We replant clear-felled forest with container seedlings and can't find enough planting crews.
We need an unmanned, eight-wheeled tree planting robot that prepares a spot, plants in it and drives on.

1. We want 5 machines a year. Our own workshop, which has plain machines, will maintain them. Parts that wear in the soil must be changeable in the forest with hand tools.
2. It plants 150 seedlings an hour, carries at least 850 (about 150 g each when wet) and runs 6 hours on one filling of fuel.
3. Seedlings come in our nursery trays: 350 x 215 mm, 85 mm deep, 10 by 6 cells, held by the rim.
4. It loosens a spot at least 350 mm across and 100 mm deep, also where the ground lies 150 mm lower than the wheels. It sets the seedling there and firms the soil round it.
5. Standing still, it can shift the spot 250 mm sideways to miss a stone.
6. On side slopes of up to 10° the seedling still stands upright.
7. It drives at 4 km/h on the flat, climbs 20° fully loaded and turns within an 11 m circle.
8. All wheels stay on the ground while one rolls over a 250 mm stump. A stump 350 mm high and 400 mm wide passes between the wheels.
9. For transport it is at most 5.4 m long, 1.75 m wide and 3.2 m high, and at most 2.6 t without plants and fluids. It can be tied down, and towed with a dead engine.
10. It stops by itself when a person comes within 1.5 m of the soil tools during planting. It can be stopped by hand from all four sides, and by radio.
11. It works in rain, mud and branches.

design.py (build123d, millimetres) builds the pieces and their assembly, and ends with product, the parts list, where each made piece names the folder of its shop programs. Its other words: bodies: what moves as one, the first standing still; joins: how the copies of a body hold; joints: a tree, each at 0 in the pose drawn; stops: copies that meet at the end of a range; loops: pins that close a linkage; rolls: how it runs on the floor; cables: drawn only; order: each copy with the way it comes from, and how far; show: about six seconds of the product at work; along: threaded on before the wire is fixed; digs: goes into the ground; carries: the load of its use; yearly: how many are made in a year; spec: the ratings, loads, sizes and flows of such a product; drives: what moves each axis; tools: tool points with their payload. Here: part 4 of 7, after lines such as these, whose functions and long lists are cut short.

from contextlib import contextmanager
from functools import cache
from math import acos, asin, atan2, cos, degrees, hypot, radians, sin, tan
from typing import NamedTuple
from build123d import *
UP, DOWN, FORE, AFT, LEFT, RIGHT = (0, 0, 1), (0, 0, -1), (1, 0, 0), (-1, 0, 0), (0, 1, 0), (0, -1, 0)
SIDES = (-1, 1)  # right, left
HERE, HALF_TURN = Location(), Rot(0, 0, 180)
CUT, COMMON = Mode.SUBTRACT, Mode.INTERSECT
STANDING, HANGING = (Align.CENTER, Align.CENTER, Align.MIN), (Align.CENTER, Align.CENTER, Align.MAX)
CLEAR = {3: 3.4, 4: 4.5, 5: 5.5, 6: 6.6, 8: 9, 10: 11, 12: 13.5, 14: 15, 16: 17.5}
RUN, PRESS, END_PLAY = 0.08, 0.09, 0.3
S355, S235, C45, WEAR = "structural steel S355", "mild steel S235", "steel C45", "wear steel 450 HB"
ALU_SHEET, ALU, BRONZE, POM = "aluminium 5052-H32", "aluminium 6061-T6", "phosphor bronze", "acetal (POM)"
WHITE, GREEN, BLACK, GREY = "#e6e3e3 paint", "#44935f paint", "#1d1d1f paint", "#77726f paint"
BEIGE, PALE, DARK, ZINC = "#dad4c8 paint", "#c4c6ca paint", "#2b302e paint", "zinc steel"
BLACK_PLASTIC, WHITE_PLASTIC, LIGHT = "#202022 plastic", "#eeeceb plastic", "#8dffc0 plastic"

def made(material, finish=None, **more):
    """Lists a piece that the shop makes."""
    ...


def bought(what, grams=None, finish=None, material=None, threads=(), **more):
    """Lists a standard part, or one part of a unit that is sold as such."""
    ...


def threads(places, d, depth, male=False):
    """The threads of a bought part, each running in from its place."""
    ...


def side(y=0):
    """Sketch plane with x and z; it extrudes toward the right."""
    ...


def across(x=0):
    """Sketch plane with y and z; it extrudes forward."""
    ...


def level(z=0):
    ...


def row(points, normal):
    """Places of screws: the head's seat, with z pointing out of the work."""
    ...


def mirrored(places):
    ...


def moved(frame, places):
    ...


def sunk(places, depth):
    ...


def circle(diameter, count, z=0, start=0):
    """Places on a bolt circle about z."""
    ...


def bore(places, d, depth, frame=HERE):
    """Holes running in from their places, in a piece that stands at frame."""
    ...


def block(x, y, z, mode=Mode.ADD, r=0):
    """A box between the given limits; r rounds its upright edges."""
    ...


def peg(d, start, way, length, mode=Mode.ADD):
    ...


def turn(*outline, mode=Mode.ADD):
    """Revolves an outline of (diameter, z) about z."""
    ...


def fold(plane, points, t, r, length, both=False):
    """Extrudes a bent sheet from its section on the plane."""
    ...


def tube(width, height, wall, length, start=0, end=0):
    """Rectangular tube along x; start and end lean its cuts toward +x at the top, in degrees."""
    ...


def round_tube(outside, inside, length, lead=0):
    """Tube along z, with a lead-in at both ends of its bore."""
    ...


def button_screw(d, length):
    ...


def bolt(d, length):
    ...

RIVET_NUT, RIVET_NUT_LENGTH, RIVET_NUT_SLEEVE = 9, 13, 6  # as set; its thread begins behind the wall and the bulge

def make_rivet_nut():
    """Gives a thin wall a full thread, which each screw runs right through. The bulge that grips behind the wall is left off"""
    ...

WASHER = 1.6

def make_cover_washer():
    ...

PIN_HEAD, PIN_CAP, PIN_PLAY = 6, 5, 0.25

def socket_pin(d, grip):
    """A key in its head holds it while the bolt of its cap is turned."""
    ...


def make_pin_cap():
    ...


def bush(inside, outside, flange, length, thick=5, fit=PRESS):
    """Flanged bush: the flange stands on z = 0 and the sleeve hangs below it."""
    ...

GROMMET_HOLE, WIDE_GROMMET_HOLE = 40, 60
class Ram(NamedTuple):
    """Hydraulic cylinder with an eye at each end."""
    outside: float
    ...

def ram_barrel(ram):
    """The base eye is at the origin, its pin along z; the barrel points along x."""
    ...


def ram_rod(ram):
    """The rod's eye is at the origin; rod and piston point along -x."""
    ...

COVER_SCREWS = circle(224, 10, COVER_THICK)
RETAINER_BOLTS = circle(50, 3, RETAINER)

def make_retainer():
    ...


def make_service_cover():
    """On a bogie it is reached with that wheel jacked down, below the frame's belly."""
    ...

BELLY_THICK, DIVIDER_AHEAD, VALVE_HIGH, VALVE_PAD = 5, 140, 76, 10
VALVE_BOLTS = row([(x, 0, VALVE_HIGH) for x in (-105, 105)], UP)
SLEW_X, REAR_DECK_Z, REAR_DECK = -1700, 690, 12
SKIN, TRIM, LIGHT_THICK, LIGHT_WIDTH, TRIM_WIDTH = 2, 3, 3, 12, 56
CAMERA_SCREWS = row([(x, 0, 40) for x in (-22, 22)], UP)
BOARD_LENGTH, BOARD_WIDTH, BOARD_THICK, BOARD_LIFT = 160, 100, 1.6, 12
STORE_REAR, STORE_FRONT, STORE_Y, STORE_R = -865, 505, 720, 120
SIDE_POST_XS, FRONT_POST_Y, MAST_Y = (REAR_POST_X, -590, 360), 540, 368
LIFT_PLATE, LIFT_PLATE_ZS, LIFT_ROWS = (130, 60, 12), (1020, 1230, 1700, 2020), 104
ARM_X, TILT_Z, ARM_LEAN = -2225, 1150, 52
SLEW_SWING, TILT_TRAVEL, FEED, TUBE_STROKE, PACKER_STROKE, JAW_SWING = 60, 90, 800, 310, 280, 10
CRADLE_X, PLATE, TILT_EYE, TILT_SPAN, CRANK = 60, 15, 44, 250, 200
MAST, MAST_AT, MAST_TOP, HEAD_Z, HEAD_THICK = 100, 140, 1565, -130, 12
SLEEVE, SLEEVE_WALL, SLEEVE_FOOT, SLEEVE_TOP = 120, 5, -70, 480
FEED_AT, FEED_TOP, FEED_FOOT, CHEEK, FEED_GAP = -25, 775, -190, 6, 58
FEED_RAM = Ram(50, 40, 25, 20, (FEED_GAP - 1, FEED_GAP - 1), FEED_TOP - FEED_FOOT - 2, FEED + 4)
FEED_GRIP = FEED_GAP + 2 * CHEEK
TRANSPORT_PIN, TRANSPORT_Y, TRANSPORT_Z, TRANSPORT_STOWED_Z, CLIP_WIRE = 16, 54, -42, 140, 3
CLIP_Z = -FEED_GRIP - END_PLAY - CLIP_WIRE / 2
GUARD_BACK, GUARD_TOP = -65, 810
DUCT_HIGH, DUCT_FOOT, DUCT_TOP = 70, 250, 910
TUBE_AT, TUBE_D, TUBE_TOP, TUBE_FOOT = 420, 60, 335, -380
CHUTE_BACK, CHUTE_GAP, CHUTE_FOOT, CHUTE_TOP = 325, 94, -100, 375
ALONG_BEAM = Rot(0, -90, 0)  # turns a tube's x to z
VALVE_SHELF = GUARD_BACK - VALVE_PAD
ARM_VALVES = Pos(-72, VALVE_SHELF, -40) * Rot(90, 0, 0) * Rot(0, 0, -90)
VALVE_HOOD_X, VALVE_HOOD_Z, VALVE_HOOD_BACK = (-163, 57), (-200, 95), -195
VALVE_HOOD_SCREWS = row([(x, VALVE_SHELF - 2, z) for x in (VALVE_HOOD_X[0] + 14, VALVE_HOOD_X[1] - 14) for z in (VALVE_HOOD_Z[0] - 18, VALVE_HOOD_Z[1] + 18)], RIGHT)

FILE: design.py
@made(S355, GREY)
def make_cradle_web():
    with BuildPart() as part:
        with BuildSketch(across()):
            top, duct = MAST_AT + SLEEVE / 2, MAST_AT + SLEEVE / 2 + DUCT_HIGH
            Polygon((top, SLEEVE_FOOT + 60), (CHUTE_BACK, SLEEVE_FOOT), (CHUTE_BACK, CHUTE_TOP), (CHUTE_BACK + 40, CHUTE_TOP + 20), (duct + 25, 560), (duct, 560), (duct, DUCT_FOOT), (top, DUCT_FOOT), align=None)
            with Locations((262, 110)):
                RectangleRounded(80, 150, 25, mode=CUT)
        extrude(amount=4, both=True)
    return part.part


@made(S355, GREY)
def make_chute_back():
    with BuildPart() as part:
        block((-CHUTE_GAP / 2, CHUTE_GAP / 2), (CHUTE_BACK, CHUTE_BACK + 5), (CHUTE_FOOT, CHUTE_TOP - 5))
    return part.part


@made(S355, GREY)
def make_chute_cheek():
    with BuildPart() as part:
        with BuildSketch(across()):
            mouth = TUBE_AT + 60
            Polygon((CHUTE_BACK, CHUTE_FOOT), (CHUTE_BACK + 55, CHUTE_FOOT), (CHUTE_BACK + 55, 280), (mouth, 295), (mouth, CHUTE_TOP - 5), (CHUTE_BACK, CHUTE_TOP - 5), align=None)
        extrude(amount=2.5, both=True)
    return part.part


@made(S355, WHITE)
def make_chute_mouth():
    with BuildPart() as part:
        block((-CHUTE_GAP / 2 - 5, CHUTE_GAP / 2 + 5), (CHUTE_BACK, TUBE_AT + 60), (CHUTE_TOP - 5, CHUTE_TOP), r=4)
        block((-28, 28), (TUBE_AT - 40, TUBE_AT + 100), (CHUTE_TOP - 5, CHUTE_TOP), CUT, r=20)
    return part.part


@made(S355, GREY)
def make_valve_shelf():
    with BuildPart() as part:
        block((VALVE_HOOD_X[0], CRADLE_X), (VALVE_SHELF, GUARD_BACK), (VALVE_HOOD_Z[0] - 30, VALVE_HOOD_Z[1] + 30))
        bore(moved(ARM_VALVES, VALVE_BOLTS), 8, 90)
        bore(VALVE_HOOD_SCREWS, 6, 2 + VALVE_PAD)
        x, _, z = ARM_VALVES.position
        block((x - 36, x + 36), (VALVE_SHELF, GUARD_BACK), (z - 88, z + 88), CUT)  # gives onto the valves' ports
    return part.part


VALVE_HOOD_OUTLINE = [(VALVE_SHELF, VALVE_HOOD_Z[1]), (VALVE_HOOD_BACK, VALVE_HOOD_Z[1]), (VALVE_HOOD_BACK, VALVE_HOOD_Z[0] + 70), (VALVE_HOOD_BACK + 70, VALVE_HOOD_Z[0]), (VALVE_SHELF, VALVE_HOOD_Z[0])]


@made(ALU_SHEET, "#a9a5a3 paint")
def make_valve_hood():
    with BuildPart() as part:
        (y, top), *middle, (_, foot) = VALVE_HOOD_OUTLINE
        fold(across(VALVE_HOOD_X[0] + 2), [(y - 2, top + 30), (y - 2, top), *middle, (y - 2, foot), (y - 2, foot - 30)], 2, 3, VALVE_HOOD_X[1] - VALVE_HOOD_X[0] - 4)
        bore(VALVE_HOOD_SCREWS, CLEAR[6], 2)
    return part.part


@made(ALU_SHEET, "#a9a5a3 paint")
def make_valve_hood_side():
    with BuildPart() as part:
        with BuildSketch(across()):
            Polygon(*VALVE_HOOD_OUTLINE, align=None)
            with Locations((VALVE_SHELF - 42, -145)):
                SlotOverall(70, 30, mode=CUT)
        extrude(amount=2)
    return part.part


@made(C45, ZINC)
def make_feed_pin():
    return socket_pin(FEED_RAM.pin, FEED_GRIP)


@made(C45, ZINC)
def make_transport_pin():
    """Through the cheeks and the head's lug, it locks the beam up for transport and for work under the head. It is drawn stowed."""
    with BuildPart() as part:
        head, shank, tip = TRANSPORT_PIN + 12, TRANSPORT_PIN - RUN, CLIP_Z - 9
        turn((0, 12), (head - 2, 12), (head, 11), (head, 0), (shank, 0), (shank, tip + 2), (shank - 4, tip), (0, tip))
        peg(CLIP_WIRE + 0.5, (-TRANSPORT_PIN, 0, CLIP_Z), FORE, 2 * TRANSPORT_PIN, CUT)
    return part.part


@bought(f"R-clip {CLIP_WIRE} for a pin of {TRANSPORT_PIN}", 10, ZINC, "spring steel")
def make_pin_clip():
    """The wave in its outer leg is left off"""
    grip = (TRANSPORT_PIN - RUN + CLIP_WIRE) / 2
    with BuildPart() as part:
        with BuildLine() as wire:
            FilletPolyline((-18, 0, 0), (40, 0, 0), (40, 20, 0), (24, 20, 0), (12, grip, 0), (-18, grip, 0), radius=7)
        with BuildSketch(across(-18)):
            Circle(CLIP_WIRE / 2)
        sweep(path=wire.line)
    return part.part


FEED_CYLINDER = "hydraulic cylinder 40/25 x 800, 180 bar, with a seated load-holding valve on its rod side and position sensor"


@bought(FEED_CYLINDER, 6900, DARK, S355)
def make_feed_barrel():
    """The valve on its port holds the beam up, even with a torn hose, until the pilot pipe from the other port opens it."""
    with BuildPart() as part:
        add(ram_barrel(FEED_RAM))
        valve = FEED_TOP - SLEEVE_FOOT - 8
        block((valve, valve + 56), (-51, -21), (-22, 22))
        peg(6, (valve, -27, 0), AFT, valve - FEED_TOP + CRANK)
    return part.part


@bought(FEED_CYLINDER, 3900, "chrome", C45)
def make_feed_rod():
    return ram_rod(FEED_RAM)


# ---------------------------------------------------------------- beam and head

HEAD_X, HEAD_UNDER, HEAD_SIDE, HEAD_FRONT, HEAD_END, MOTOR_PLATE_Z = (-195, 55), HEAD_Z - HEAD_THICK, 5, 305, 605, -482
TOOL_CHANGE = 18  # tube and scarifier stand on one circle about the slew axis: this much slew brings the tube over the worked spot
SLEW_AXIS = Pos(SLEW_X - ARM_X, 0, 0)
SCARIFIER = Pos((SLEW_AXIS * Rot(0, 0, TOOL_CHANGE) * SLEW_AXIS.inverse() * Pos(0, TUBE_AT, MOTOR_PLATE_Z)).position) * Rot(180, 0, 0)  # z points at the ground
PARKED = Rot(0, 0, degrees(atan2(TUBE_AT, SLEW_X - ARM_X)) - TOOL_CHANGE / 2)  # so the cutter stops, across the way to the tube, and lets tube and packer pass
SPINDLE_CASE, SPINDLE_LENGTH, SPINDLE_FLANGE, MOTOR_FLANGE, MOTOR_D, MOTOR_LENGTH, MOTOR_SHAFT, MOTOR_PILOT = 126, 110, 14, 12, 88, 150, 32, 82.55
SCARIFIER_BOLTS = circle(156, 4, SPINDLE_FLANGE, 45)
SPINDLE_TOP = Pos(0, 0, -SPINDLE_LENGTH) * Rot(180, 0, 0)  # the motor's face; z points up
SPINDLE_MOTOR_BOLTS = circle(106.4, 4, MOTOR_FLANGE, 45)  # SAE A four-bolt flange, pilot 82.55
SHAFT_D, KEY_WIDTH, HUB_D, HUB_START, HUB_LENGTH, DISC_R, DISC_THICK = 50, 14, 80, 27, 50, 70, 15
KEYWAY_WIDTH, KEYWAY_TOP = KEY_WIDTH + 0.1, SHAFT_D / 2 + 3.8  # DIN 6885, sliding fit D10
DISC_Z = HUB_START + HUB_LENGTH
TOOTH_LENGTH, TOOTH_WIDTH, TOOTH_THICK, TOOTH_BEVEL, TOOTH_RAKE, TOOTH_TIP, TOOTH_RADII = 100, 62, 8, 30, 20, 200, (35, 101, 167)
RAKED = Location(Plane((0, 17, TOOTH_TIP), x_dir=(0, -sin(radians(TOOTH_RAKE)), -cos(radians(TOOTH_RAKE))), z_dir=(0, cos(radians(TOOTH_RAKE)), -sin(radians(TOOTH_RAKE)))))
CUTTER_ARMS = [RAKED, HALF_TURN * RAKED]  # x runs up from the teeth's edges, y inward
ARM_TEETH = [Pos(0, -r, 0) for r in TOOTH_RADII]
TEETH = [arm * tooth for arm in CUTTER_ARMS for tooth in ARM_TEETH]
TOOTH_BOLTS = row([(x, 0, TOOTH_THICK) for x in (52, 78)], UP)
GUIDE_D, GUIDE_SEAT, GUIDE_LENGTH, BUSH_SCREW = 80, 70, 142, 21
TUBE_PLAY, TUBE_FLANGE, WIPER_D, WIPER_DEEP = 0.4, 8, 68, 5
TUBE_STOCK, TUBE_WALL = 60.3, 3.2  # pipe to EN 10220
GUIDE_SCREWS = row([(GUIDE_D / 2, 0, z) for z in (BUSH_SCREW, GUIDE_LENGTH - BUSH_SCREW)], FORE)
TUBE_RAM, PACKER_RAM = Pos(-76, TUBE_AT, HEAD_Z), Pos(-22, 560, HEAD_Z)
RAM_SCREWS = row([(x, y, 12) for x in (-24, 24) for y in (-24, 24)], UP)
PACKER_GUIDES, GUIDE_ROD, GUIDE_BOSS = (-46, 46), 30, 110
YOKE_Z, YOKE_THICK, FOOT_Z, FOOT_THICK, FOOT_HALF, FOOT_R, FOOT_TOE = -175, 10, -520, 10, 92, 190, TUBE_AT - 60
JAW_CHEEK, JAW_EAR, JAW_THICK, JAW_TIP, JAW_HOLE, JAW_BUSH = 5, 4, 3, -560, 8.3, 10
JAW_PIVOT, JAW_LEVER, JAW_ANCHOR = (42, -370), (88, -365), (78, -200)  # y from the tube's axis, z
JAW_INSIDE = TUBE_D + 2 * JAW_CHEEK + 2
JAW_RAM = Ram(26, 20, 12, 8, (TUBE_D - 1, JAW_INSIDE - 1), 153, 15)
TUBE = Pos(0, TUBE_AT, 0)
HOSE_ENTRY = 1380  # in the beam's rear wall
HEAD_PORT = Location(Plane((-162, HEAD_FRONT, -180), z_dir=LEFT))  # for the jaws' hoses
HEAD_HOLES = [Pos(x, MAST_AT, HEAD_Z) for x in (-100, 0)]
HEAD_RIB, HEAD_RIB_DEEP = 8, 110
SHOE_SCREWS = row([(x, MAST_AT - MAST / 2 - 4, MAST_TOP - 272) for x in (-20, 20)], RIGHT)
HEAD_OUTLINE = [(-55, HEAD_UNDER), (-55, -400), (-10, MOTOR_PLATE_Z + 12), (HEAD_FRONT, MOTOR_PLATE_Z + 12), (HEAD_FRONT, HEAD_UNDER)]


@made(S355, GREY)
def make_beam():
    with BuildPart() as part:
        tube(MAST, MAST, 4, MAST_TOP - HEAD_Z)
        bore(row([(z - HEAD_Z, 0, MAST / 2) for z in (600, 1470)], UP), 25, MAST)  # for lifting hooks
        bore(row([(HOSE_ENTRY - HEAD_Z, 0, MAST / 2)], UP), WIDE_GROMMET_HOLE, 5)
        bore(SHOE_SCREWS, RIVET_NUT, 9, Pos(0, MAST_AT, HEAD_Z) * ALONG_BEAM)
    return part.part


@made(S355, WHITE)
def make_beam_cap():
    with BuildPart() as part:
        block((-MAST / 2, MAST / 2), (-MAST / 2, MAST / 2), (0, 8), r=6)
        bore([Pos(0, 0, 8)], 8, 8)
    return part.part


@made(S355, WHITE)
def make_beam_shoe():
    """A skid under the beam's tip, that meets branches first."""
    with BuildPart() as part:
        under = MAST_AT - MAST / 2
        fold(across(), [(under - 1, MAST_TOP - 10), (under - 60, MAST_TOP - 10), (under - 60, MAST_TOP - 170), (under - 4, MAST_TOP - 240), (under - 4, MAST_TOP - 290)], 4, 6, 70, both=True)
        bore(SHOE_SCREWS, CLEAR[6], 4)
    return part.part


@bought("marker dome, M8 stud", 200, WHITE_PLASTIC, "ASA", threads([HERE], 8, 10, True))
def make_beam_marker():
    with BuildPart() as part:
        turn((0, -10), (8, -10), (8, 0), (46, 0), (40, 40), (0, 40))
        with Locations((0, 0, 62)):
            Sphere(35)
    return part.part


@made(S355, GREY)
def make_head_plate():
    with BuildPart() as part:
        block(HEAD_X, (-55, HEAD_END), (HEAD_UNDER, HEAD_Z), r=8)
        block((-FEED_GAP / 2, FEED_GAP / 2), (-70, FEED_AT + 30), (HEAD_UNDER, HEAD_Z), CUT, r=6)
        bore(HEAD_HOLES, WIDE_GROMMET_HOLE, HEAD_THICK)
        bore([Pos(0, TUBE_AT, HEAD_Z)], GUIDE_D + 0.3, HEAD_THICK)
        bore([TUBE_RAM], 22, HEAD_THICK)
        with BuildSketch(level(HEAD_Z)):
            with Locations((PACKER_RAM.position.X, PACKER_RAM.position.Y)):
                Rectangle(2 * PACKER_GUIDES[1], 22)
                with Locations(*[(x, 0) for x in PACKER_GUIDES]):
                    Circle(GUIDE_ROD / 2 + 2)
        extrude(amount=-HEAD_THICK, mode=CUT)
        bore([ram * screw for ram in (TUBE_RAM, PACKER_RAM) for screw in RAM_SCREWS], 6, 30)
    return part.part


@made(S355, GREY)
def make_head_side():
    """It runs on as a rib under the tube's and the packer's cylinders."""
    with BuildPart() as part:
        with BuildSketch(across()):
            Polygon(*HEAD_OUTLINE[:-1], (HEAD_FRONT, -290), (HEAD_END - 10, HEAD_UNDER - 30), (HEAD_END - 10, HEAD_UNDER), align=None)
            with Locations((FEED_AT, FEED_FOOT)):
                Circle(22, mode=CUT)
        extrude(amount=HEAD_SIDE)
    return part.part


HEAD_INSIDE = HEAD_X[1] - HEAD_X[0] - 2 * HEAD_SIDE


@made(S355, GREY)
def make_head_rib():
    """Two of them stand under the beam's walls, and take its load to both sides of the head."""
    with BuildPart() as part:
        block((HEAD_X[0] + HEAD_SIDE, HEAD_X[1] - HEAD_SIDE), (-HEAD_RIB / 2, HEAD_RIB / 2), (HEAD_UNDER - HEAD_RIB_DEEP, HEAD_UNDER))
    return part.part


@made(S355, GREY)
def make_head_back():
    with BuildPart() as part:
        fold(across(HEAD_X[0] + HEAD_SIDE), HEAD_OUTLINE[:3], 3, 5, HEAD_INSIDE)
    return part.part


@made(S355, GREY)
def make_head_front():
    with BuildPart() as part:
        fold(across(HEAD_X[0] + HEAD_SIDE), HEAD_OUTLINE[3:], 3, 5, HEAD_INSIDE)
        bore([HEAD_PORT], GROMMET_HOLE, 4)
    return part.part


@made(S355, GREY)
def make_motor_plate():
    with BuildPart() as part:
        block(HEAD_X, (-14, HEAD_FRONT + 10), (MOTOR_PLATE_Z, MOTOR_PLATE_Z + 12), r=5)
        bore([SCARIFIER], SPINDLE_CASE + 0.4, 12)
        bore(moved(SCARIFIER, SCARIFIER_BOLTS), 12, 30)
    return part.part


@made(S355, GREY)
def make_feed_lug():
    with BuildPart() as part:
        with BuildSketch(across()):
            Polygon((FEED_AT - 24, HEAD_UNDER), (FEED_AT - 24, FEED_FOOT - 24), (FEED_AT + 24, FEED_FOOT - 24), (FEED_AT + 70, HEAD_UNDER), align=None)
            with Locations((FEED_AT, FEED_FOOT)):
                Circle((FEED_RAM.pin + PIN_PLAY) / 2, mode=CUT)
        extrude(amount=CHEEK / 2, both=True)
    return part.part


@made(S355, GREY)
def make_transport_lug():
    """Stands between the cradle's cheeks while the beam is drawn in."""
    with BuildPart() as part:
        with BuildSketch(across()):
            with Locations((TRANSPORT_Y, TRANSPORT_Z)):
                Circle(23)
                Rectangle(46, TRANSPORT_Z - HEAD_Z, align=(Align.CENTER, Align.MAX))
                Circle(TRANSPORT_PIN / 2 + 1, mode=CUT)
        extrude(amount=PLATE / 2, both=True)
    return part.part


SCARIFIER_MOTOR = "hydraulic orbital motor 160 cm3 180 bar with angle sensor, SAE A four-bolt flange and keyed shaft 32"


@bought(SCARIFIER_MOTOR, 7000, BLACK, "cast iron")
def make_scarifier_motor():
    with BuildPart() as part:
        flange = SPINDLE_CASE - 2
        turn((40, -6), (MOTOR_PILOT, -6), (MOTOR_PILOT, 0), (flange, 0), (flange, MOTOR_FLANGE), (MOTOR_D, MOTOR_FLANGE), (MOTOR_D, MOTOR_LENGTH), (0, MOTOR_LENGTH), (0, 60), (48, 60), (48, 50), (40, 50))
        bore(SPINDLE_MOTOR_BOLTS, CLEAR[10], MOTOR_FLANGE)
    return part.part


@bought(SCARIFIER_MOTOR, 900, "steel", C45)
def make_scarifier_shaft():
    """Carries torque only."""
    with BuildPart() as part:
        turn((0, 59.9), (47.9, 59.9), (47.9, 50.1), (39.9, 50.1), (39.9, -6), (MOTOR_SHAFT - 0.02, -6), (MOTOR_SHAFT - 0.02, -55), (0, -55))
        block((10, 19), (-4.98, 4.98), (-52, -12))
    return part.part


SPINDLE_UNIT = "overhung load adaptor for SAE A motors: sealed case, two taper roller bearings 32012 (C 82 kN), spindle with keyed bore 32 and keyed end 50"
SPINDLE_TAPS = moved(SPINDLE_TOP, sunk(SPINDLE_MOTOR_BOLTS, MOTOR_FLANGE))
SHAFT_END = DISC_Z - 1


@bought(SPINDLE_UNIT, 7500, BLACK, "ductile iron", threads(SPINDLE_TAPS, 10, 20))
def make_spindle_case():
    """Its bearings stand 90 apart, and take 15 kN each when an outer tooth lands on a stone."""
    with BuildPart() as part:
        block((-68, 68), (-68, 68), (0, SPINDLE_FLANGE), r=12)
        turn((0, -SPINDLE_LENGTH), (SPINDLE_CASE, -SPINDLE_LENGTH), (SPINDLE_CASE, 0), (100, 0), (100, HUB_START - 5), (0, HUB_START - 5))
        Hole(30.05)
        bore([SPINDLE_TOP], MOTOR_PILOT + 0.1, 8)
        bore(SPINDLE_TAPS, 10, 20)
        bore(SCARIFIER_BOLTS, CLEAR[12], SPINDLE_FLANGE)
    return part.part


@bought(SPINDLE_UNIT, 3200, "steel", "alloy steel 42CrMo4", threads([Pos(0, 0, SHAFT_END)], 12, 28))
def make_spindle():
    """The feed's and the motor's peaks together bend it by 1320 Nm, which is 108 MPa at the hub."""
    with BuildPart() as part:
        top, end = 8 - SPINDLE_LENGTH, SHAFT_D - 0.02
        turn((0, top + 50), (MOTOR_SHAFT, top + 50), (MOTOR_SHAFT, top), (60, top), (60, HUB_START), (end, HUB_START), (end, SHAFT_END - 1), (end - 2, SHAFT_END), (0, SHAFT_END))
        block((0, 19.3), (-5, 5), (top, top + 50), CUT)
        block((20, KEYWAY_TOP - 0.3), (0.02 - KEY_WIDTH / 2, KEY_WIDTH / 2 - 0.02), (HUB_START + 3, SHAFT_END - 3))
        bore([Pos(0, 0, SHAFT_END)], 12, 28)
    return part.part


@made(S355, DARK)
def make_scarifier_hub():
    with BuildPart() as part:
        round_tube(HUB_D, SHAFT_D, HUB_LENGTH, 1)
        block((0, KEYWAY_TOP), (-KEYWAY_WIDTH / 2, KEYWAY_WIDTH / 2), (0, HUB_LENGTH), CUT)  # DIN 6885 keyway
    return part.part


@made(S355, DARK)
def make_scarifier_disc():
    """Shuts the hub; the bolt through it draws the hub against the spindle's shoulder."""
    with BuildPart() as part:
        peg(2 * DISC_R, (0, 0, DISC_Z), UP, DISC_THICK)
        Hole(CLEAR[12] / 2)
    return part.part


@made(S355, DARK)
def make_cutter_arm():
    with BuildPart() as part:
        with BuildSketch():
            top, tip = (TOOTH_TIP - DISC_Z - DISC_THICK) / cos(radians(TOOTH_RAKE)), -TOOTH_RADII[-1] - 25
            Polygon((top, 0), (top, -DISC_R), (TOOTH_LENGTH - 5, tip), (36, tip), (36, -22), (TOOTH_LENGTH, -22), align=None)  # the spindle's bolt passes between the two
        extrude(amount=-DISC_THICK)
        bore([tooth * screw for tooth in ARM_TEETH for screw in TOOTH_BOLTS], 10, TOOTH_THICK + DISC_THICK)
    return part.part


@cache
def tooth_blank():
    with BuildPart() as part:
        block((0, TOOTH_LENGTH), (-TOOTH_WIDTH / 2, TOOTH_WIDTH / 2), (0, TOOTH_THICK))
        bore(TOOTH_BOLTS, CLEAR[10], TOOTH_THICK)
    return part.part


@made(WEAR, "#c8641e paint")
def make_tooth():
    """A raked chisel. Three on each arm sweep the whole spot, from its middle to its rim."""
    with BuildPart() as part:
        add(tooth_blank())
        split(bisect_by=Plane(Rot(0, -TOOTH_BEVEL, 0)), keep=Keep.BOTTOM)
    return part.part


@made(S355, GREY)
def make_tube_guide():
    """Its bushes span twice the cylinder's offset: of 4.8 kN, 3.3 reach the jaws at a friction of 0.3."""
    with BuildPart() as part:
        round_tube(GUIDE_D, GUIDE_SEAT, GUIDE_LENGTH, 1)
        bore(GUIDE_SCREWS, 5, 8)
    return part.part


@made(POM, WHITE_PLASTIC)
def make_tube_bush():
    """The tip of a screw keeps it in the guide."""
    with BuildPart() as part:
        add(bush(TUBE_D + TUBE_PLAY, GUIDE_SEAT, GUIDE_D - 2, 30, TUBE_FLANGE))
        bore([Pos(0, 0, TUBE_FLANGE)], WIPER_D, WIPER_DEEP)
        peg(CLEAR[5], (0, 0, -BUSH_SCREW), FORE, GUIDE_D, CUT)
    return part.part


@bought(f"metal-cased rod wiper {TUBE_D} x {WIPER_D} x {WIPER_DEEP}/7", 18, "black rubber", "rubber NBR")
def make_tube_wiper():
    with BuildPart() as part:
        seat = WIPER_D + PRESS
        turn((TUBE_D + 3, -WIPER_DEEP), (seat, -WIPER_DEEP), (seat, 0), (TUBE_D + 4, 0), (TUBE_D + 1, 2), (TUBE_D, 2), (TUBE_D, 1))
    return part.part


@made(S355, "chrome")
def make_planting_tube():
    """Ground and hard chromed."""
    with BuildPart() as part:
        round_tube(TUBE_D, TUBE_STOCK - 2 * TUBE_WALL, TUBE_TOP - TUBE_FOOT)
    return part.part


@made("PA12", BLACK_PLASTIC)
def make_tube_funnel():
    with BuildPart() as part:
        turn((TUBE_D + 0.3, -12), (TUBE_D + 7, -12), (TUBE_D + 7, 0), (88, 30), (82, 30), (TUBE_D - 6, 2), (TUBE_D - 6, 0), (TUBE_D + 0.3, 0))
    return part.part


YOKE_BOLT = Pos(TUBE_RAM.position.X, 0, YOKE_Z) * Rot(180, 0, 0)
MANIFOLD, MANIFOLD_HIGH = Pos(-62, -80, YOKE_Z), 18  # it passes just beyond the tips of the packer foot's toes
MANIFOLD_SCREWS = row([(0, y, YOKE_THICK) for y in (-8, 8)], UP)


@made(S355, DARK)
def make_tube_yoke():
    with BuildPart() as part:
        with BuildSketch(level(YOKE_Z)):
            Polygon((42, -97), (42, 95), (-42, 95), (-96, 20), (-96, -20), (-82, -97), align=None)
            Circle(TUBE_D / 2 + 0.15, mode=CUT)
        extrude(amount=YOKE_THICK)
        bore([YOKE_BOLT], CLEAR[10], YOKE_THICK)
        bore(moved(MANIFOLD, MANIFOLD_SCREWS), CLEAR[6], YOKE_THICK)
    return part.part


@bought("hydraulic manifold 250 bar, two ways with ports G1/8", 140, ZINC, S355, threads(sunk(MANIFOLD_SCREWS, YOKE_THICK), 6, 12))
def make_jaw_manifold():
    """Takes the moving end of the hoses' loop, so that the jaws' cylinders feel none of its pull."""
    with BuildPart() as part:
        block((-18, 18), (-16, 16), (-MANIFOLD_HIGH, 0), r=2)
        bore(sunk(MANIFOLD_SCREWS, YOKE_THICK), 6, 12)
    return part.part


@made(S355, DARK)
def make_jaw_cheek():
    with BuildPart() as part:
        with BuildSketch(across()):
            half = [(93, YOKE_Z), (93, -212), (26, -270), (26, -335), (55, -355), (55, -383)]
            Polygon(*half, *[(-y, z) for y, z in half[::-1]], align=None)
            for (y, z), d in ((JAW_PIVOT, JAW_BUSH), (JAW_ANCHOR, JAW_HOLE)):
                with Locations((-y, z), (y, z)):
                    Circle(d / 2, mode=CUT)
        extrude(amount=JAW_CHEEK / 2, both=True)
    return part.part


@bought("dry plain bush 8 x 10 x 5, bronze with PTFE lining", 1, "bronze", BRONZE)
def make_jaw_bush():
    with BuildPart() as part:
        seat = JAW_BUSH + 0.04
        turn((8.05, 0), (seat, 0), (seat, 0.4 - JAW_CHEEK), (seat - 0.6, -JAW_CHEEK), (8.05, -JAW_CHEEK))
    return part.part


JAW_HEEL = (56, -398)  # where the jaw's sloping back begins
EAR_EDGE, EAR_FOOT = 5, -465  # y, z; the edge leaves room for its weld on the flange


@made(WEAR, "steel")
def make_jaw():
    """A channel whose back slopes to the tip; its flanges lie between the ears."""
    slope = Vector(0, JAW_HEEL[0] - 3.5, JAW_HEEL[1] - JAW_TIP).normalized()
    back = Plane((0, 3.5, JAW_TIP), x_dir=FORE, z_dir=slope)
    half = JAW_INSIDE / 2 - JAW_THICK
    with BuildPart() as room:
        with BuildSketch(back) as section:
            Polygon((half, -80), (half, -JAW_THICK), (-half, -JAW_THICK), (-half, -80), align=None)
            fillet(section.vertices().group_by(Axis.Y)[-1], 3 * JAW_THICK)
        extrude(amount=164)
        block((-50, 50), (0.4, 80), (JAW_TIP - 10, -388), COMMON)
    inside = [f for f in room.faces() if f.normal_at().Y > -0.1 and abs(f.normal_at().Z) < 0.5]
    with BuildPart() as part:
        add(Solid.thicken(Shell(inside), JAW_THICK))
    return part.part

@made(S355, DARK)
def make_jaw_ear():
    """Lapped on the outside of the jaw's flange, it runs straight from there to the lever's end, with no neck."""
    with BuildPart() as part:
        with BuildSketch(across()):
            Polygon((EAR_EDGE, EAR_FOOT), (18, EAR_FOOT), (100, -377), (100, -353), (24, -353), (EAR_EDGE, -378), align=None)
            with Locations(JAW_PIVOT, JAW_LEVER):
                Circle(JAW_HOLE / 2, mode=CUT)
        extrude(amount=JAW_EAR / 2, both=True)
    return part.part


def shoulder_screw(length):
    """ISO 7379, shoulder 8, thread M6 x 11."""
    with BuildPart() as part:
        turn((0, 5.5), (13, 5.5), (13, 0), (7.98, 0), (7.98, -length), (6, -length), (6, -length - 11), (0, -length - 11))
        with BuildSketch(level(5.5)):
            RegularPolygon(2, 6, major_radius=False)
        extrude(amount=-3.3, mode=CUT)
    return part.part


JAW_SPAN, CHEEK_SPAN = JAW_INSIDE + 2 * JAW_EAR, TUBE_D + 2 * JAW_CHEEK


@bought(f"shoulder screw ISO 7379 8 x {JAW_SPAN}, 12.9", 40, "blackened steel", "alloy steel 42CrMo4", threads([Pos(0, 0, -JAW_SPAN)], 6, 11, True))
def make_jaw_pin():
    return shoulder_screw(JAW_SPAN)


@bought(f"shoulder screw ISO 7379 8 x {CHEEK_SPAN}, 12.9", 36, "blackened steel", "alloy steel 42CrMo4", threads([Pos(0, 0, -CHEEK_SPAN)], 6, 11, True))
def make_cheek_pin():
    return shoulder_screw(CHEEK_SPAN)


JAW_CYLINDER = "hydraulic cylinder 20/12 x 15, 180 bar, with bushed eyes and inductive end switches"


@bought(JAW_CYLINDER, 380, ZINC, S355)
def make_jaw_barrel():
    return ram_barrel(JAW_RAM)


@bought(JAW_CYLINDER, 160, "chrome", C45)
def make_jaw_rod():
    return ram_rod(JAW_RAM)


def flange_barrel(stroke):
    """Stands on its front flange at z = 0; the rod goes down."""
    block((-32, 32), (-32, 32), (0, 12), r=5)
    peg(42, (0, 0, 12), UP, stroke + 55)
    peg(32, (0, 0, 30), UP, stroke + 22, CUT)
    peg(18.1, (0, 0, 0), UP, 30, CUT)
    bore(RAM_SCREWS, CLEAR[6], 12)


def flange_rod(stroke, tip):
    peg(18, (0, 0, tip), UP, stroke + 31 - tip)
    peg(31.9, (0, 0, stroke + 31), UP, 20)


TUBE_CYLINDER = f"hydraulic cylinder 32/18 x {TUBE_STROKE}, 180 bar, front flange, with end switches"
TUBE_ROD_TIP = row([(0, 0, YOKE_Z + YOKE_THICK - HEAD_Z)], DOWN)


@bought(TUBE_CYLINDER, 2200, DARK, S355)
def make_tube_barrel():
    with BuildPart() as part:
        flange_barrel(TUBE_STROKE)
    return part.part


@bought(TUBE_CYLINDER, 820, "chrome", C45, threads(TUBE_ROD_TIP, 10, 20))
def make_tube_rod():
    with BuildPart() as part:
        flange_rod(TUBE_STROKE, TUBE_ROD_TIP[0].position.Z)
        bore(TUBE_ROD_TIP, 10, 20)
    return part.part


PACKER_CYLINDER = f"hydraulic cylinder 32/18 x {PACKER_STROKE}, 180 bar, with two guide rods of 30 and position sensor"
PACKER_TIP, GUIDE_TIPS = (row([(x, 0, FOOT_Z - HEAD_Z) for x in xs], DOWN) for xs in ((0,), PACKER_GUIDES))


@bought(PACKER_CYLINDER, 3800, DARK, S355)
def make_packer_barrel():
    with BuildPart() as part:
        for x in PACKER_GUIDES:
            peg(GUIDE_ROD + 14, (x, 0, 0), UP, GUIDE_BOSS)
        block(PACKER_GUIDES, (-10, 10), (0, GUIDE_BOSS))
        flange_barrel(PACKER_STROKE)
        bore([Pos(x, 0, GUIDE_BOSS) for x in PACKER_GUIDES], GUIDE_ROD + 0.1, GUIDE_BOSS)
    return part.part


@bought(PACKER_CYLINDER, 10200, "chrome", C45, threads(PACKER_TIP, 10, 20) + threads(GUIDE_TIPS, 12, 24))
def make_packer_rod():
    with BuildPart() as part:
        tip = FOOT_Z - HEAD_Z
        flange_rod(PACKER_STROKE, tip)
        for x in PACKER_GUIDES:
            peg(GUIDE_ROD, (x, 0, tip), UP, PACKER_STROKE + GUIDE_BOSS + 2 - tip)
        block(PACKER_GUIDES, (-4, 4), (tip + 30, tip + 60))
        bore(PACKER_TIP, 10, 20)
        bore(GUIDE_TIPS, 12, 24)
    return part.part


FOOT_BOLT, GUIDE_BOLTS = (moved(PACKER_RAM, sunk(tips, -FOOT_THICK)) for tips in (PACKER_TIP, GUIDE_TIPS))


@made(S355, DARK)
def make_packer_foot():
    """A horseshoe that goes down into the worked spot, round the seedling."""
    with BuildPart() as part:
        heights = (FOOT_Z - FOOT_THICK, FOOT_Z)
        block((-FOOT_HALF, FOOT_HALF), (FOOT_TOE, TUBE_AT + FOOT_R + 10), heights, r=10)
        peg(2 * FOOT_R, (0, TUBE_AT, heights[0]), UP, FOOT_THICK, COMMON)
        block((-57, 57), (TUBE_AT - 100, TUBE_AT + 110), heights, CUT, r=15)
        bore(FOOT_BOLT, CLEAR[10], FOOT_THICK)
        bore(GUIDE_BOLTS, CLEAR[12], FOOT_THICK)
    return part.part


@made(S355, DARK)
def make_foot_rib():
    with BuildPart() as part:
        with BuildSketch(across()):
            toe, heel = FOOT_TOE + 12, TUBE_AT + 162
            Polygon((toe, FOOT_Z), (heel, FOOT_Z), (heel, FOOT_Z + 25), (toe + 80, FOOT_Z + 25), (toe, FOOT_Z + 10), align=None)
        extrude(amount=3, both=True)
    return part.part


# ================================================================ seedling picker

LINK, LINK_R, LINK_SKIN, LINK_HIGH, LINK_GAP = 400, 82, 8, 137, 8
SHOULDER_X, SHOULDER_Z = -1264, 1455
UPPER_HEADING, FORE_HEADING, HEAD_HEADING = 212, 230, 20
LIFT_RANGE, BRACKET_RIB, BRACKET_WIDTH, BRACKET_TOP = (-575, 185), 50, 120, 140
SHOULDER = Pos(SHOULDER_X, MAST_Y, SHOULDER_Z)  # each joint's origin is on top of the plate that holds its servo
UPPER_LINK = SHOULDER * Pos(0, 0, LINK_GAP) * Rot(0, 0, UPPER_HEADING)
ELBOW = UPPER_LINK * Pos(LINK, 0, LINK_HIGH)
FORE_LINK = ELBOW * Pos(0, 0, LINK_GAP) * Rot(0, 0, FORE_HEADING - UPPER_HEADING)
WRIST = FORE_LINK * Pos(LINK, 0, LINK_HIGH)
HEAD = WRIST * Pos(0, 0, LINK_GAP) * Rot(0, 0, HEAD_HEADING - FORE_HEADING)
CASE_PCD, CASE_PILOT, OUTPUT_PCD, OUTPUT_PILOT, DOWEL = 102, 84, 54, 32, 5  # of the servos
DOWEL_SLOT = DOWEL + 2  # its length
LID_SEAT = Pos(LINK, 0, LINK_HIGH)
CASE_SCREWS, CASE_DOWELS = circle(CASE_PCD, 6, 0, 30), circle(CASE_PCD, 2)
OUTPUT_SCREWS = [Rot(0, 0, way * angle) * Pos(OUTPUT_PCD / 2, 0, LINK_SKIN) for way in SIDES for angle in (50, 90, 130)]
OUTPUT_DOWELS = circle(OUTPUT_PCD, 2, LINK_SKIN)
LINK_SCREWS = row([(x, hand * 62, LINK_HIGH) for x in (70, LINK - 90) for hand in SIDES], UP)
LIFT_FACE, LIFT_DEEP, LIFT_FOOT, LIFT_TOP, LIFT_FLANGE = STORE_REAR + SKIN - LIFT_PLATE[2], 60, 850, 2150, 12
CARRIAGE_FACE = LIFT_FACE - LIFT_DEEP - 20
LIFT_SCREWS = row([(LIFT_FACE - LIFT_FLANGE, MAST_Y + hand * LIFT_ROWS / 2, z) for hand in SIDES for z in LIFT_PLATE_ZS], AFT)
CARRIAGE_SCREWS = row([(CARRIAGE_FACE - LINK_SKIN, MAST_Y + hand * 32, SHOULDER_Z + z) for hand in SIDES for z in (20, 125)], AFT)

LIFT_UNIT = "ball screw linear module 80 x 60, stroke 760, lead 10, with four mounting feet, braked 48 V 400 W servo and absolute encoder"


@bought(LIFT_UNIT, 11000, "aluminium", ALU)
def make_lift_module():
    with BuildPart() as part:
        back = LIFT_FACE - LIFT_DEEP
        block((back, LIFT_FACE), (MAST_Y - 40, MAST_Y + 40), (LIFT_FOOT, LIFT_TOP))
        block((back + 2, LIFT_FACE - 2), (MAST_Y - 30, MAST_Y + 30), (LIFT_TOP, LIFT_TOP + 160), r=6)
        low, high = (SHOULDER_Z + LIFT_RANGE[0] - 10, SHOULDER_Z + LIFT_RANGE[1] + 142)
        block((back, back + 8), (MAST_Y - 12, MAST_Y + 12), (low, high), CUT)
        block((back + 8, back + 22), (MAST_Y - 28, MAST_Y + 28), (low, high), CUT)
        for z in LIFT_PLATE_ZS:
            block((LIFT_FACE - LIFT_FLANGE, LIFT_FACE), (MAST_Y - LIFT_PLATE[0] / 2, MAST_Y + LIFT_PLATE[0] / 2), (z - LIFT_PLATE[1] / 2, z + LIFT_PLATE[1] / 2))
        bore(LIFT_SCREWS, CLEAR[8], LIFT_FLANGE)
    return part.part


@bought(LIFT_UNIT, 1200, BLACK, ALU, threads(sunk(CARRIAGE_SCREWS, LINK_SKIN), 8, 16))
def make_lift_carriage():
    with BuildPart() as part:
        back, span = LIFT_FACE - LIFT_DEEP, (SHOULDER_Z - 8, SHOULDER_Z + 140)
        block((CARRIAGE_FACE, back - 0.5), (MAST_Y - 45, MAST_Y + 45), span)
        block((back - 0.5, back + 8.05), (MAST_Y - 11.9, MAST_Y + 11.9), span)
        block((back + 8.05, back + 21.95), (MAST_Y - 27.9, MAST_Y + 27.9), span)
        bore(sunk(CARRIAGE_SCREWS, LINK_SKIN), 8, 16)
    return part.part


@made(ALU, BLACK)
def make_bracket_back():
    with BuildPart() as part:
        block((CARRIAGE_FACE - LINK_SKIN, CARRIAGE_FACE), (MAST_Y - BRACKET_WIDTH / 2, MAST_Y + BRACKET_WIDTH / 2), (SHOULDER_Z - LINK_SKIN - BRACKET_RIB, SHOULDER_Z + BRACKET_TOP))
        bore(CARRIAGE_SCREWS, CLEAR[8], LINK_SKIN)
    return part.part


def dowel_slot(place):
    """Points at the other dowel, so that both go in however their distance scatters; its flanks take the torque."""
    with BuildSketch(Plane(place)) as slot:
        SlotOverall(DOWEL_SLOT, DOWEL)
    extrude(slot.sketch, amount=-LINK_SKIN, mode=CUT)


def servo_seat(frame):
    """A servo is centred by its pilot and clocked by its two dowels, one in a hole and one in a slot."""
    bore([frame], CASE_PILOT, LINK_SKIN)
    bore(moved(frame, CASE_SCREWS), CLEAR[5], LINK_SKIN)
    bore([frame * CASE_DOWELS[0]], DOWEL, LINK_SKIN)
    dowel_slot(frame * CASE_DOWELS[1])


def output_seat():
    bore([Pos(0, 0, LINK_SKIN)], OUTPUT_PILOT, LINK_SKIN)
    bore(OUTPUT_SCREWS, CLEAR[5], LINK_SKIN)
    bore(OUTPUT_DOWELS[:1], DOWEL, LINK_SKIN)
    dowel_slot(OUTPUT_DOWELS[1])


@made(ALU, BLACK)
def make_bracket_shelf():
    with BuildPart() as part:
        with BuildSketch() as outline:
            with Locations((-66, 0)):
                Rectangle(CARRIAGE_FACE - LINK_SKIN - SHOULDER_X + 66, BRACKET_WIDTH, align=(Align.MIN, Align.CENTER))
            fillet(outline.vertices().group_by(Axis.X)[0], 25)
        extrude(amount=-LINK_SKIN)
        servo_seat(HERE)
    return part.part


@made(ALU, BLACK)
def make_bracket_gusset():
    """An angle beside shelf and back: it brings the arm's moment up to the carriage's screws."""
    with BuildPart() as part:
        with BuildSketch(side()) as outline:
            x, low = CARRIAGE_FACE - SHOULDER_X, -LINK_SKIN - BRACKET_RIB
            knee = x - LINK_SKIN - BRACKET_RIB
            Polygon((-40, 0), (-40, -25), (x - 200, low), (x, low), (x, BRACKET_TOP), (x - 20, BRACKET_TOP), (knee, 30), (knee, 0), align=None)
            fillet(outline.vertices().sort_by_distance((knee, 0, 0))[0], 8)
        extrude(amount=LINK_SKIN / 2, both=True)
    return part.part


SERVO = "hollow-shaft servo actuator 48 V {} W with strain wave reducer size {}, {}:1, cross roller bearing, brake and absolute encoder"
ARM_SERVO, SHOULDER_SERVO = SERVO.format(200, 25, 50), SERVO.format(400, 32, 100)
CASE_TAPS, OUTPUT_TAPS = sunk(CASE_SCREWS, LINK_SKIN), moved(Pos(0, 0, LINK_GAP - LINK_SKIN), OUTPUT_SCREWS)


def dowels(places):
    for place in places:
        with Locations(place):
            Cylinder(DOWEL / 2 - 0.01, 6, align=STANDING)


def servo_case(body, length):
    with BuildPart() as part:
        top, pilot = -LINK_SKIN, CASE_PILOT - 0.3
        turn((24, top - length), (body - 6, top - length), (body, top - length + 5), (body, top - 10), (118, top - 10), (118, top), (pilot, top), (pilot, top + 3), (pilot - 2, top + 4),
             (72, top + 4), (72, top), (60, top), (60, top - 40), (24, top - 40))
        dowels(sunk(CASE_DOWELS, LINK_SKIN))
        bore(CASE_TAPS, 5, 10)
    return part.part


def servo_output():
    with BuildPart() as part:
        top, pilot = -LINK_SKIN, OUTPUT_PILOT - 0.3
        turn((24, top - 39.9), (59.9, top - 39.9), (59.9, top + 0.1), (70, top + 0.1), (70, LINK_GAP), (pilot, LINK_GAP), (pilot, LINK_GAP + 2), (pilot - 2, LINK_GAP + 3), (24, LINK_GAP + 3))
        dowels(sunk(OUTPUT_DOWELS, LINK_SKIN - LINK_GAP))
        bore(OUTPUT_TAPS, 5, 12)
    return part.part


@bought(ARM_SERVO, 1500, BLACK, ALU, threads(CASE_TAPS, 5, 10))
def make_servo_case():
    return servo_case(90, 100)


@bought(ARM_SERVO, 500, "steel", C45, threads(OUTPUT_TAPS, 5, 12))
def make_servo_output():
    return servo_output()


@bought(SHOULDER_SERVO, 3800, BLACK, ALU, threads(CASE_TAPS, 5, 10))
def make_shoulder_case():
    return servo_case(114, 130)


@bought(SHOULDER_SERVO, 700, "steel", C45, threads(OUTPUT_TAPS, 5, 12))
def make_shoulder_output():
    return servo_output()


def link_plate(z):
    with BuildSketch(level(z)) as outline:
        SlotCenterPoint((LINK / 2, 0), (0, 0), 2 * LINK_R)
    extrude(outline.sketch, amount=LINK_SKIN)


@made(ALU, BLACK)
def make_link_floor():
    with BuildPart() as part:
        link_plate(0)
        output_seat()
    return part.part


@made(ALU, BLACK)
def make_link_lid():
    with BuildPart() as part:
        link_plate(LINK_HIGH - LINK_SKIN)
        servo_seat(LID_SEAT)
        bore(LINK_SCREWS, CLEAR[5], LINK_SKIN)
    return part.part


LINK_WALL_HIGH = LINK_HIGH - 2 * LINK_SKIN


@made(ALU_SHEET, BLACK)
def make_link_wall():
    with BuildPart() as part:
        r, x = LINK_R - 3, LINK / 2
        fold(level(LINK_SKIN), [(0.3, -r), (x + r, -r), (x + r, r), (0.3, r)], 3, r - 3, LINK_WALL_HIGH)
    return part.part


@made(ALU, BLACK)
def make_link_post():
    with BuildPart() as part:
        Cylinder(7, LINK_WALL_HIGH, align=STANDING)
        bore([Pos(0, 0, LINK_WALL_HIGH)], 5, 14)
    return part.part


# The head's origin is on the wrist's output flange; x points at the fingers.

TONGUE, NECK_THICK, HEAD_PLATE_XS, HEAD_PLATE_ZS, HEAD_WIDTH = 26, 6, (95, 180), (137, 420), 110
NECK_BOLTS = row([(x, -TONGUE / 2 - NECK_THICK, z) for x, z in ((0, 112), (0, 78))], RIGHT)
NECK_SLEEVE, TONGUE_PLAY = 16, 0.6
GRIP_Z, GRIPPER_END, STAY_END = 214, 400, 430
FINGER_LENGTH, FINGER_DROP, FINGER_FACE, FINGER_PAD, GRIP_TRAVEL = 95, 70, 13, 2, 20
GRIPPER_X = HEAD_PLATE_XS[1] + LINK_SKIN
GRIPPER_SCREWS = row([(HEAD_PLATE_XS[1], y, GRIP_Z + z) for y in (-34, 34) for z in (-52, 16)], AFT)
STAYS = [(y, z) for y in (-30, 30) for z in (327, 397)]
FINGER_YS = (-22, -22 + 2 * (FINGER_FACE + FINGER_PAD) + GRIP_TRAVEL)
FINGER_SCREWS = row([(8, 0, z) for z in (-22, 22)], FORE)
HEAD_CAMERA = Pos(STAY_END + LINK_SKIN, 0, 362) * Rot(0, 90, 0)
HEAD_BOARD = Pos(HEAD_PLATE_XS[0] + LINK_SKIN, 0, 280) * Rot(0, 90, 0)
HEAD_BOARD_SIZE = (56, 96)
HEAD_BOARD_SCREWS = row([(x, y, BOARD_THICK) for x in (-22, 22) for y in (-42, 42)], UP)
BOX_HIGH, BOX_LID = 40, 4
BOX_SCREWS, BOX_LID_SCREWS = row([(0, y, -LINK_SKIN) for y in (-40, 40)], DOWN), row([(0, y, BOX_HIGH + BOX_LID) for y in (-57, 57)], UP)
BOX_GLANDS = row([(34, y, 22) for y in (-36, 36)], FORE) + row([(-34, 0, 22)], AFT)
HEAD_BOSSES = moved(Pos(0, 0, BOARD_LIFT - BOARD_THICK), HEAD_BOARD_SCREWS)


@made("PA12", WHITE_PLASTIC)
def make_wrist_pedestal():
    with BuildPart() as part:
        turn((24, 0), (150, 0), (150, 14), (120, 50), (24, 50))
        with BuildSketch(side()):
            Polygon((-58, 50), (58, 50), (36, 118), (-36, 118), align=None)
            with Locations((0, 112)):
                Circle(36)
        extrude(amount=(TONGUE - TONGUE_PLAY) / 2, both=True)
        output_seat()
        bore(sunk(OUTPUT_SCREWS, -45), 10, 45)
        bore(NECK_BOLTS, NECK_SLEEVE, TONGUE + 2 * NECK_THICK)
        peg(20, (0, 0, 36), AFT, 80, CUT)
    return part.part


@bought(f"compression limiter for M8, {NECK_SLEEVE} x 8.5 x {TONGUE}, knurled steel", 29, ZINC, S235)
def make_neck_sleeve():
    """Stands proud of the tongue on both sides, so that the neck's bolts clamp metal on metal."""
    with BuildPart() as part:
        seat = NECK_SLEEVE + PRESS
        turn((8.5, 0), (seat, 0), (seat, 1 - TONGUE), (seat - 1, -TONGUE), (8.5, -TONGUE))
    return part.part


@made(ALU, WHITE)
def make_neck_cheek():
    with BuildPart() as part:
        with BuildSketch(side()) as outline:
            x = HEAD_PLATE_XS[0]
            Polygon((-24, 58), (24, 58), (40, 150), (x, 150), (x, 340), (60, 325), (-10, 215), (-24, 130), align=None)
            fillet(outline.vertices().filter_by_position(Axis.X, -15, 70).filter_by_position(Axis.Y, 200, 330), 60)
            with Locations((62, 205)):
                SlotOverall(70, 28, rotation=90, mode=CUT)
            with Locations(*[(p.position.X, p.position.Z) for p in NECK_BOLTS]):
                Circle(CLEAR[8] / 2, mode=CUT)
        extrude(amount=NECK_THICK / 2, both=True)
    return part.part


def head_plate(x):
    block((x, x + LINK_SKIN), (-HEAD_WIDTH / 2, HEAD_WIDTH / 2), HEAD_PLATE_ZS)


@made(ALU, WHITE)
def make_neck_plate():
    with BuildPart() as part:
        head_plate(HEAD_PLATE_XS[0])
        bore(moved(HEAD_BOARD, BOX_SCREWS), CLEAR[4], LINK_SKIN)
        bore([p * Pos(0, 0, HEAD_PLATE_XS[1] - HEAD_PLATE_XS[0]) for p in GRIPPER_SCREWS], 12, LINK_SKIN)
        peg(14, (HEAD_PLATE_XS[0], 0, GRIP_Z), FORE, LINK_SKIN, CUT)
    return part.part


@made(ALU, WHITE)
def make_gripper_plate():
    with BuildPart() as part:
        head_plate(HEAD_PLATE_XS[1])
        bore(GRIPPER_SCREWS, CLEAR[6], LINK_SKIN)
        bore(row([(GRIPPER_X, y, z) for y, z in STAYS], FORE), 16.3, LINK_SKIN)
        bore(row([(GRIPPER_X, 0, z) for z in (GRIP_Z, HEAD_CAMERA.position.Z)], FORE), 14, LINK_SKIN)
    return part.part


@made(ALU, "aluminium")
def make_head_stay():
    with BuildPart() as part:
        Cylinder(8, STAY_END - HEAD_PLATE_XS[0] - LINK_SKIN, align=STANDING)
    return part.part


@made(ALU, WHITE)
def make_camera_plate():
    with BuildPart() as part:
        block((STAY_END, STAY_END + LINK_SKIN), (-45, 45), (312, 412))
        bore(moved(HEAD_CAMERA, CAMERA_SCREWS), 4, 50)
        bore([HEAD_CAMERA], 14, LINK_SKIN)
    return part.part


@made("FR4", "green")
def make_gripper_board():
    """Makes 12 V for the head's camera, and passes 48 V and the signals on to the gripper."""
    with BuildPart() as part:
        Box(*HEAD_BOARD_SIZE, BOARD_THICK, align=STANDING)
        bore(HEAD_BOARD_SCREWS, 3.2, BOARD_THICK)
    return part.part


BOARD_BOX = "clear polycarbonate box 128 x 68 x 44, IP67, with threaded inserts and three cable glands"


@bought(BOARD_BOX, 130, "clear", "PC V0", threads(HEAD_BOSSES, 3, 8) + threads(sunk(BOX_SCREWS, LINK_SKIN), 4, 6) + threads(sunk(BOX_LID_SCREWS, BOX_LID), 4, 10))
def make_board_box():
    with BuildPart() as part:
        block((-34, 34), (-64, 64), (0, BOX_HIGH), r=6)
        block((-31, 31), (-51, 51), (8, BOX_HIGH), CUT, r=2)
        with Locations(*HEAD_BOSSES):
            Cylinder(3.5, BOARD_LIFT - 8, align=HANGING)
        bore(HEAD_BOSSES, 3, 8)
        bore(sunk(BOX_SCREWS, LINK_SKIN), 4, 6)
        bore(sunk(BOX_LID_SCREWS, BOX_LID), 4, 10)
        bore(BOX_GLANDS, 7, 3)
    return part.part


@bought("lid of the " + BOARD_BOX, 40, "clear", "PC V0")
def make_board_box_lid():
    with BuildPart() as part:
        block((-34, 34), (-64, 64), (BOX_HIGH, BOX_HIGH + BOX_LID), r=6)
        bore(BOX_LID_SCREWS, CLEAR[4], BOX_LID)
    return part.part


GRIPPER = "servo gripper with lead screw, 48 V 30 W, stroke 20, 50 N"
FINGER_PLACES = [Pos(GRIPPER_END, y, GRIP_Z) for y in FINGER_YS]
FINGER_TAPS = [moved(place, sunk(FINGER_SCREWS, 8)) for place in FINGER_PLACES]


@bought(GRIPPER, 1700, BLACK, ALU, threads(sunk(GRIPPER_SCREWS, LINK_SKIN), 6, 14) + threads(FINGER_TAPS[0], 5, 10))
def make_gripper():
    with BuildPart() as part:
        block((GRIPPER_X, GRIPPER_END - 14), (-45, 45), (GRIP_Z - 66, GRIP_Z + 66), r=6)
        block((GRIPPER_END - 14, GRIPPER_END), (FINGER_YS[0] - 10, FINGER_YS[0] + 10), (GRIP_Z - 34, GRIP_Z + 34))
        slot = (FINGER_YS[1] - 11 - GRIP_TRAVEL, FINGER_YS[1] + 11)
        block((GRIPPER_END - 20, GRIPPER_END - 14), slot, (GRIP_Z - 10, GRIP_Z + 10), CUT)
        block((GRIPPER_END - 32, GRIPPER_END - 20), slot, (GRIP_Z - 24, GRIP_Z + 24), CUT)
        bore(sunk(GRIPPER_SCREWS, LINK_SKIN), 6, 14)
        bore(FINGER_TAPS[0], 5, 10)
    return part.part


@bought(GRIPPER, 150, "steel", C45, threads(FINGER_TAPS[1], 5, 10))
def make_gripper_slide():
    with BuildPart() as part:
        span = (FINGER_YS[1] - 10, FINGER_YS[1] + 10)
        block((GRIPPER_END - 13.9, GRIPPER_END), span, (GRIP_Z - 34, GRIP_Z + 34))
        block((GRIPPER_END - 20.05, GRIPPER_END - 13.9), span, (GRIP_Z - 9.95, GRIP_Z + 9.95))
        block((GRIPPER_END - 31.95, GRIPPER_END - 20.05), span, (GRIP_Z - 23.95, GRIP_Z + 23.95))
        bore(FINGER_TAPS[1], 5, 10)
    return part.part


@made("PA12", WHITE_PLASTIC)
def make_right_finger():
    """Cranked down, so that its tip takes the stem just above the plug while the head clears the tray."""
    with BuildPart() as part:
        with BuildSketch(side(FINGER_FACE)):
            tip, low = FINGER_LENGTH, -FINGER_DROP - 12
            Polygon((0, 32), (8, 32), (8, 14), (34, 14), (62, low + 24), (tip, low + 24), (tip, low), (36, low), (20, -14), (8, -14), (8, -32), (0, -32), align=None)
        extrude(amount=FINGER_FACE + 10)
        with BuildSketch():
            Polygon((0, -10), (34, -10), (FINGER_LENGTH, 2), (FINGER_LENGTH, FINGER_FACE), (62, FINGER_FACE), (50, 10), (0, 10), align=None)
        extrude(amount=100, both=True, mode=COMMON)
        bore(FINGER_SCREWS, CLEAR[5], 8)
        bore(sunk(FINGER_SCREWS, -60), 9.5, 60)  # lets the lower screw in
    return part.part


@made("PA12", WHITE_PLASTIC)
def make_left_finger():
    return mirror(make_right_finger(), Plane.XZ)


@bought("self-adhesive silicone pad 30 x 22 x 2", 2, "#55585a plastic", "silicone")
def make_finger_pad():
    with BuildPart() as part:
        block((FINGER_LENGTH - 31, FINGER_LENGTH - 1), (-FINGER_PAD / 2, FINGER_PAD / 2), (-FINGER_DROP - 11, 11 - FINGER_DROP))
    return part.part


# ================================================================ order of assembly
# Each step notes where its copies stand, what they move with and what joins them.

PLACES, BODIES, JOINS, ORDER = {}, {"front frame": []}, [], []
JOINTS, STOPS, LOOPS, DRIVES, ROLLING = [], [], [], [], []
STATIONS = [{"body": "front frame", "frame": HERE, "steps": ORDER}]
FAR = 3000


def point(place):
    return [round(v, 3) for v in place.position]


def heading(frame, way):
    return [round(v, 6) for v in (frame * Pos(*way)).position - frame.position]


def step(names, way, travel, onward=()):
    """onward: the further moves of a way in that turns corners, from the place outward."""
    frame, steps = STATIONS[-1]["frame"], STATIONS[-1]["steps"]
    if onward:
        steps.append({"put": names, "path": [heading(frame, move) for move in (Vector(way).normalized() * travel, *onward)]})
    else:
        steps.append({"put": names, "from": heading(frame, way), "travel": travel})


@contextmanager
def station(body=None, frame=HERE, group=None, way=UP, travel=FAR, onward=()):
    """Steps on a body, in a frame within the present one. A group is built aside, and then brought in from that way, if it has one."""
    outer = STATIONS[-1]
    STATIONS.append({"body": body or outer["body"], "frame": outer["frame"] * frame, "steps": [] if group else outer["steps"]})
    yield
    if group:
        ORDER.append({"group": group, "steps": STATIONS[-1]["steps"]})
        STATIONS[-1]["steps"] = outer["steps"]
        if way:
            step(["@" + group], way, travel, onward)
    STATIONS.pop()


def enter(maker, place, body=None):
    places = PLACES.setdefault(maker.title, [])
    places.append(STATIONS[-1]["frame"] * place)
    name = f"{maker.title}-{len(places)}"
    BODIES.setdefault(body or STATIONS[-1]["body"], []).append(name)
    return name


def join(kind, these, those):
    JOINS.extend([a, b, kind] for a in these for b in those)


def put(maker, way, *places, travel=FAR, onward=(), **joins):
    """One step for each copy; weld, press, glue or rests name the copies that it is joined to."""
    names = [enter(maker, place) for place in places or [HERE]]
    for name in names:
        step([name], way, travel, onward)
    for kind, others in joins.items():
        join(kind, names, others)
    return names


def put_unit(way, *parts, travel=FAR):
    """The parts (maker, place, body) of one bought unit, in one step."""
    names = [enter(*part) for part in parts]
    step(names, way, travel)
    return names


def put_along(maker, places, travel, onward=(), **joins):
    """Copies that each go in along their own z; those that lie parallel share a step."""
    steps, names = {}, []
    for place in places:
        names.append(enter(maker, place))
        steps.setdefault(tuple(heading(place, UP)), []).append(names[-1])
    for way, parallel in steps.items():
        step(parallel, way, travel, onward)
    for kind, others in joins.items():
        join(kind, names, others)
    return names


def screw(maker, places, more=5, onward=()):
    return put_along(maker, places, maker.length + more, onward)


def screw_cover(places, length, washer=make_cover_washer):
    """Screws through a soft cover bear on wide washers."""
    put_along(washer, places, 10)
    screw(button_screw(6, length), sunk(places, -WASHER))


def rivet_nuts(places, under, host):
    """Set in the host's wall, which lies that far under the screws' heads."""
    put_along(make_rivet_nut, sunk(places, under), 20, crimp=host)


def both(places):
    return places + mirrored(places)


def pinned(maker, place, grip, cap=make_pin_cap, reach=20):
    tip = place * Pos(0, 0, -grip - END_PLAY) * Rot(180, 0, 0)
    put_along(maker, [place], grip + reach)
    put_along(cap, [tip], reach)
    screw(bolt(10, 20), [tip * Pos(0, 0, PIN_CAP)], reach)


def bushed(maker, place, length, housing):
    """A bush pressed into each end of a tube that starts at place."""
    return put_along(maker, [place * Rot(180, 0, 0), place * Pos(0, 0, length)], 60, press=housing)


def retained(tip, maker=make_retainer, bolts=RETAINER_BOLTS):
    put_along(maker, [tip], 20)
    screw(bolt(10, 25), moved(tip, bolts))


def covered(place):
    put_along(make_service_cover, [place], 20)
    screw(button_screw(6, 10), moved(place, COVER_SCREWS))


def joint(name, kind, on, moves, place, way=UP, span=None, **more):
    """A joint along that way of a place in the present station's frame."""
    frame = STATIONS[-1]["frame"] * place
    JOINTS.append({"name": name, "type": kind, "on": on, "moves": moves, "at": point(frame), "axis": heading(frame, way), **({"range": list(span)} if span else {}), **more})


def drive(name, by, rated, peak, speed, brake=True):
    DRIVES.append({"joint": name, "by": by, "rated": rated, "peak": peak, "speed": speed, "brake": brake})
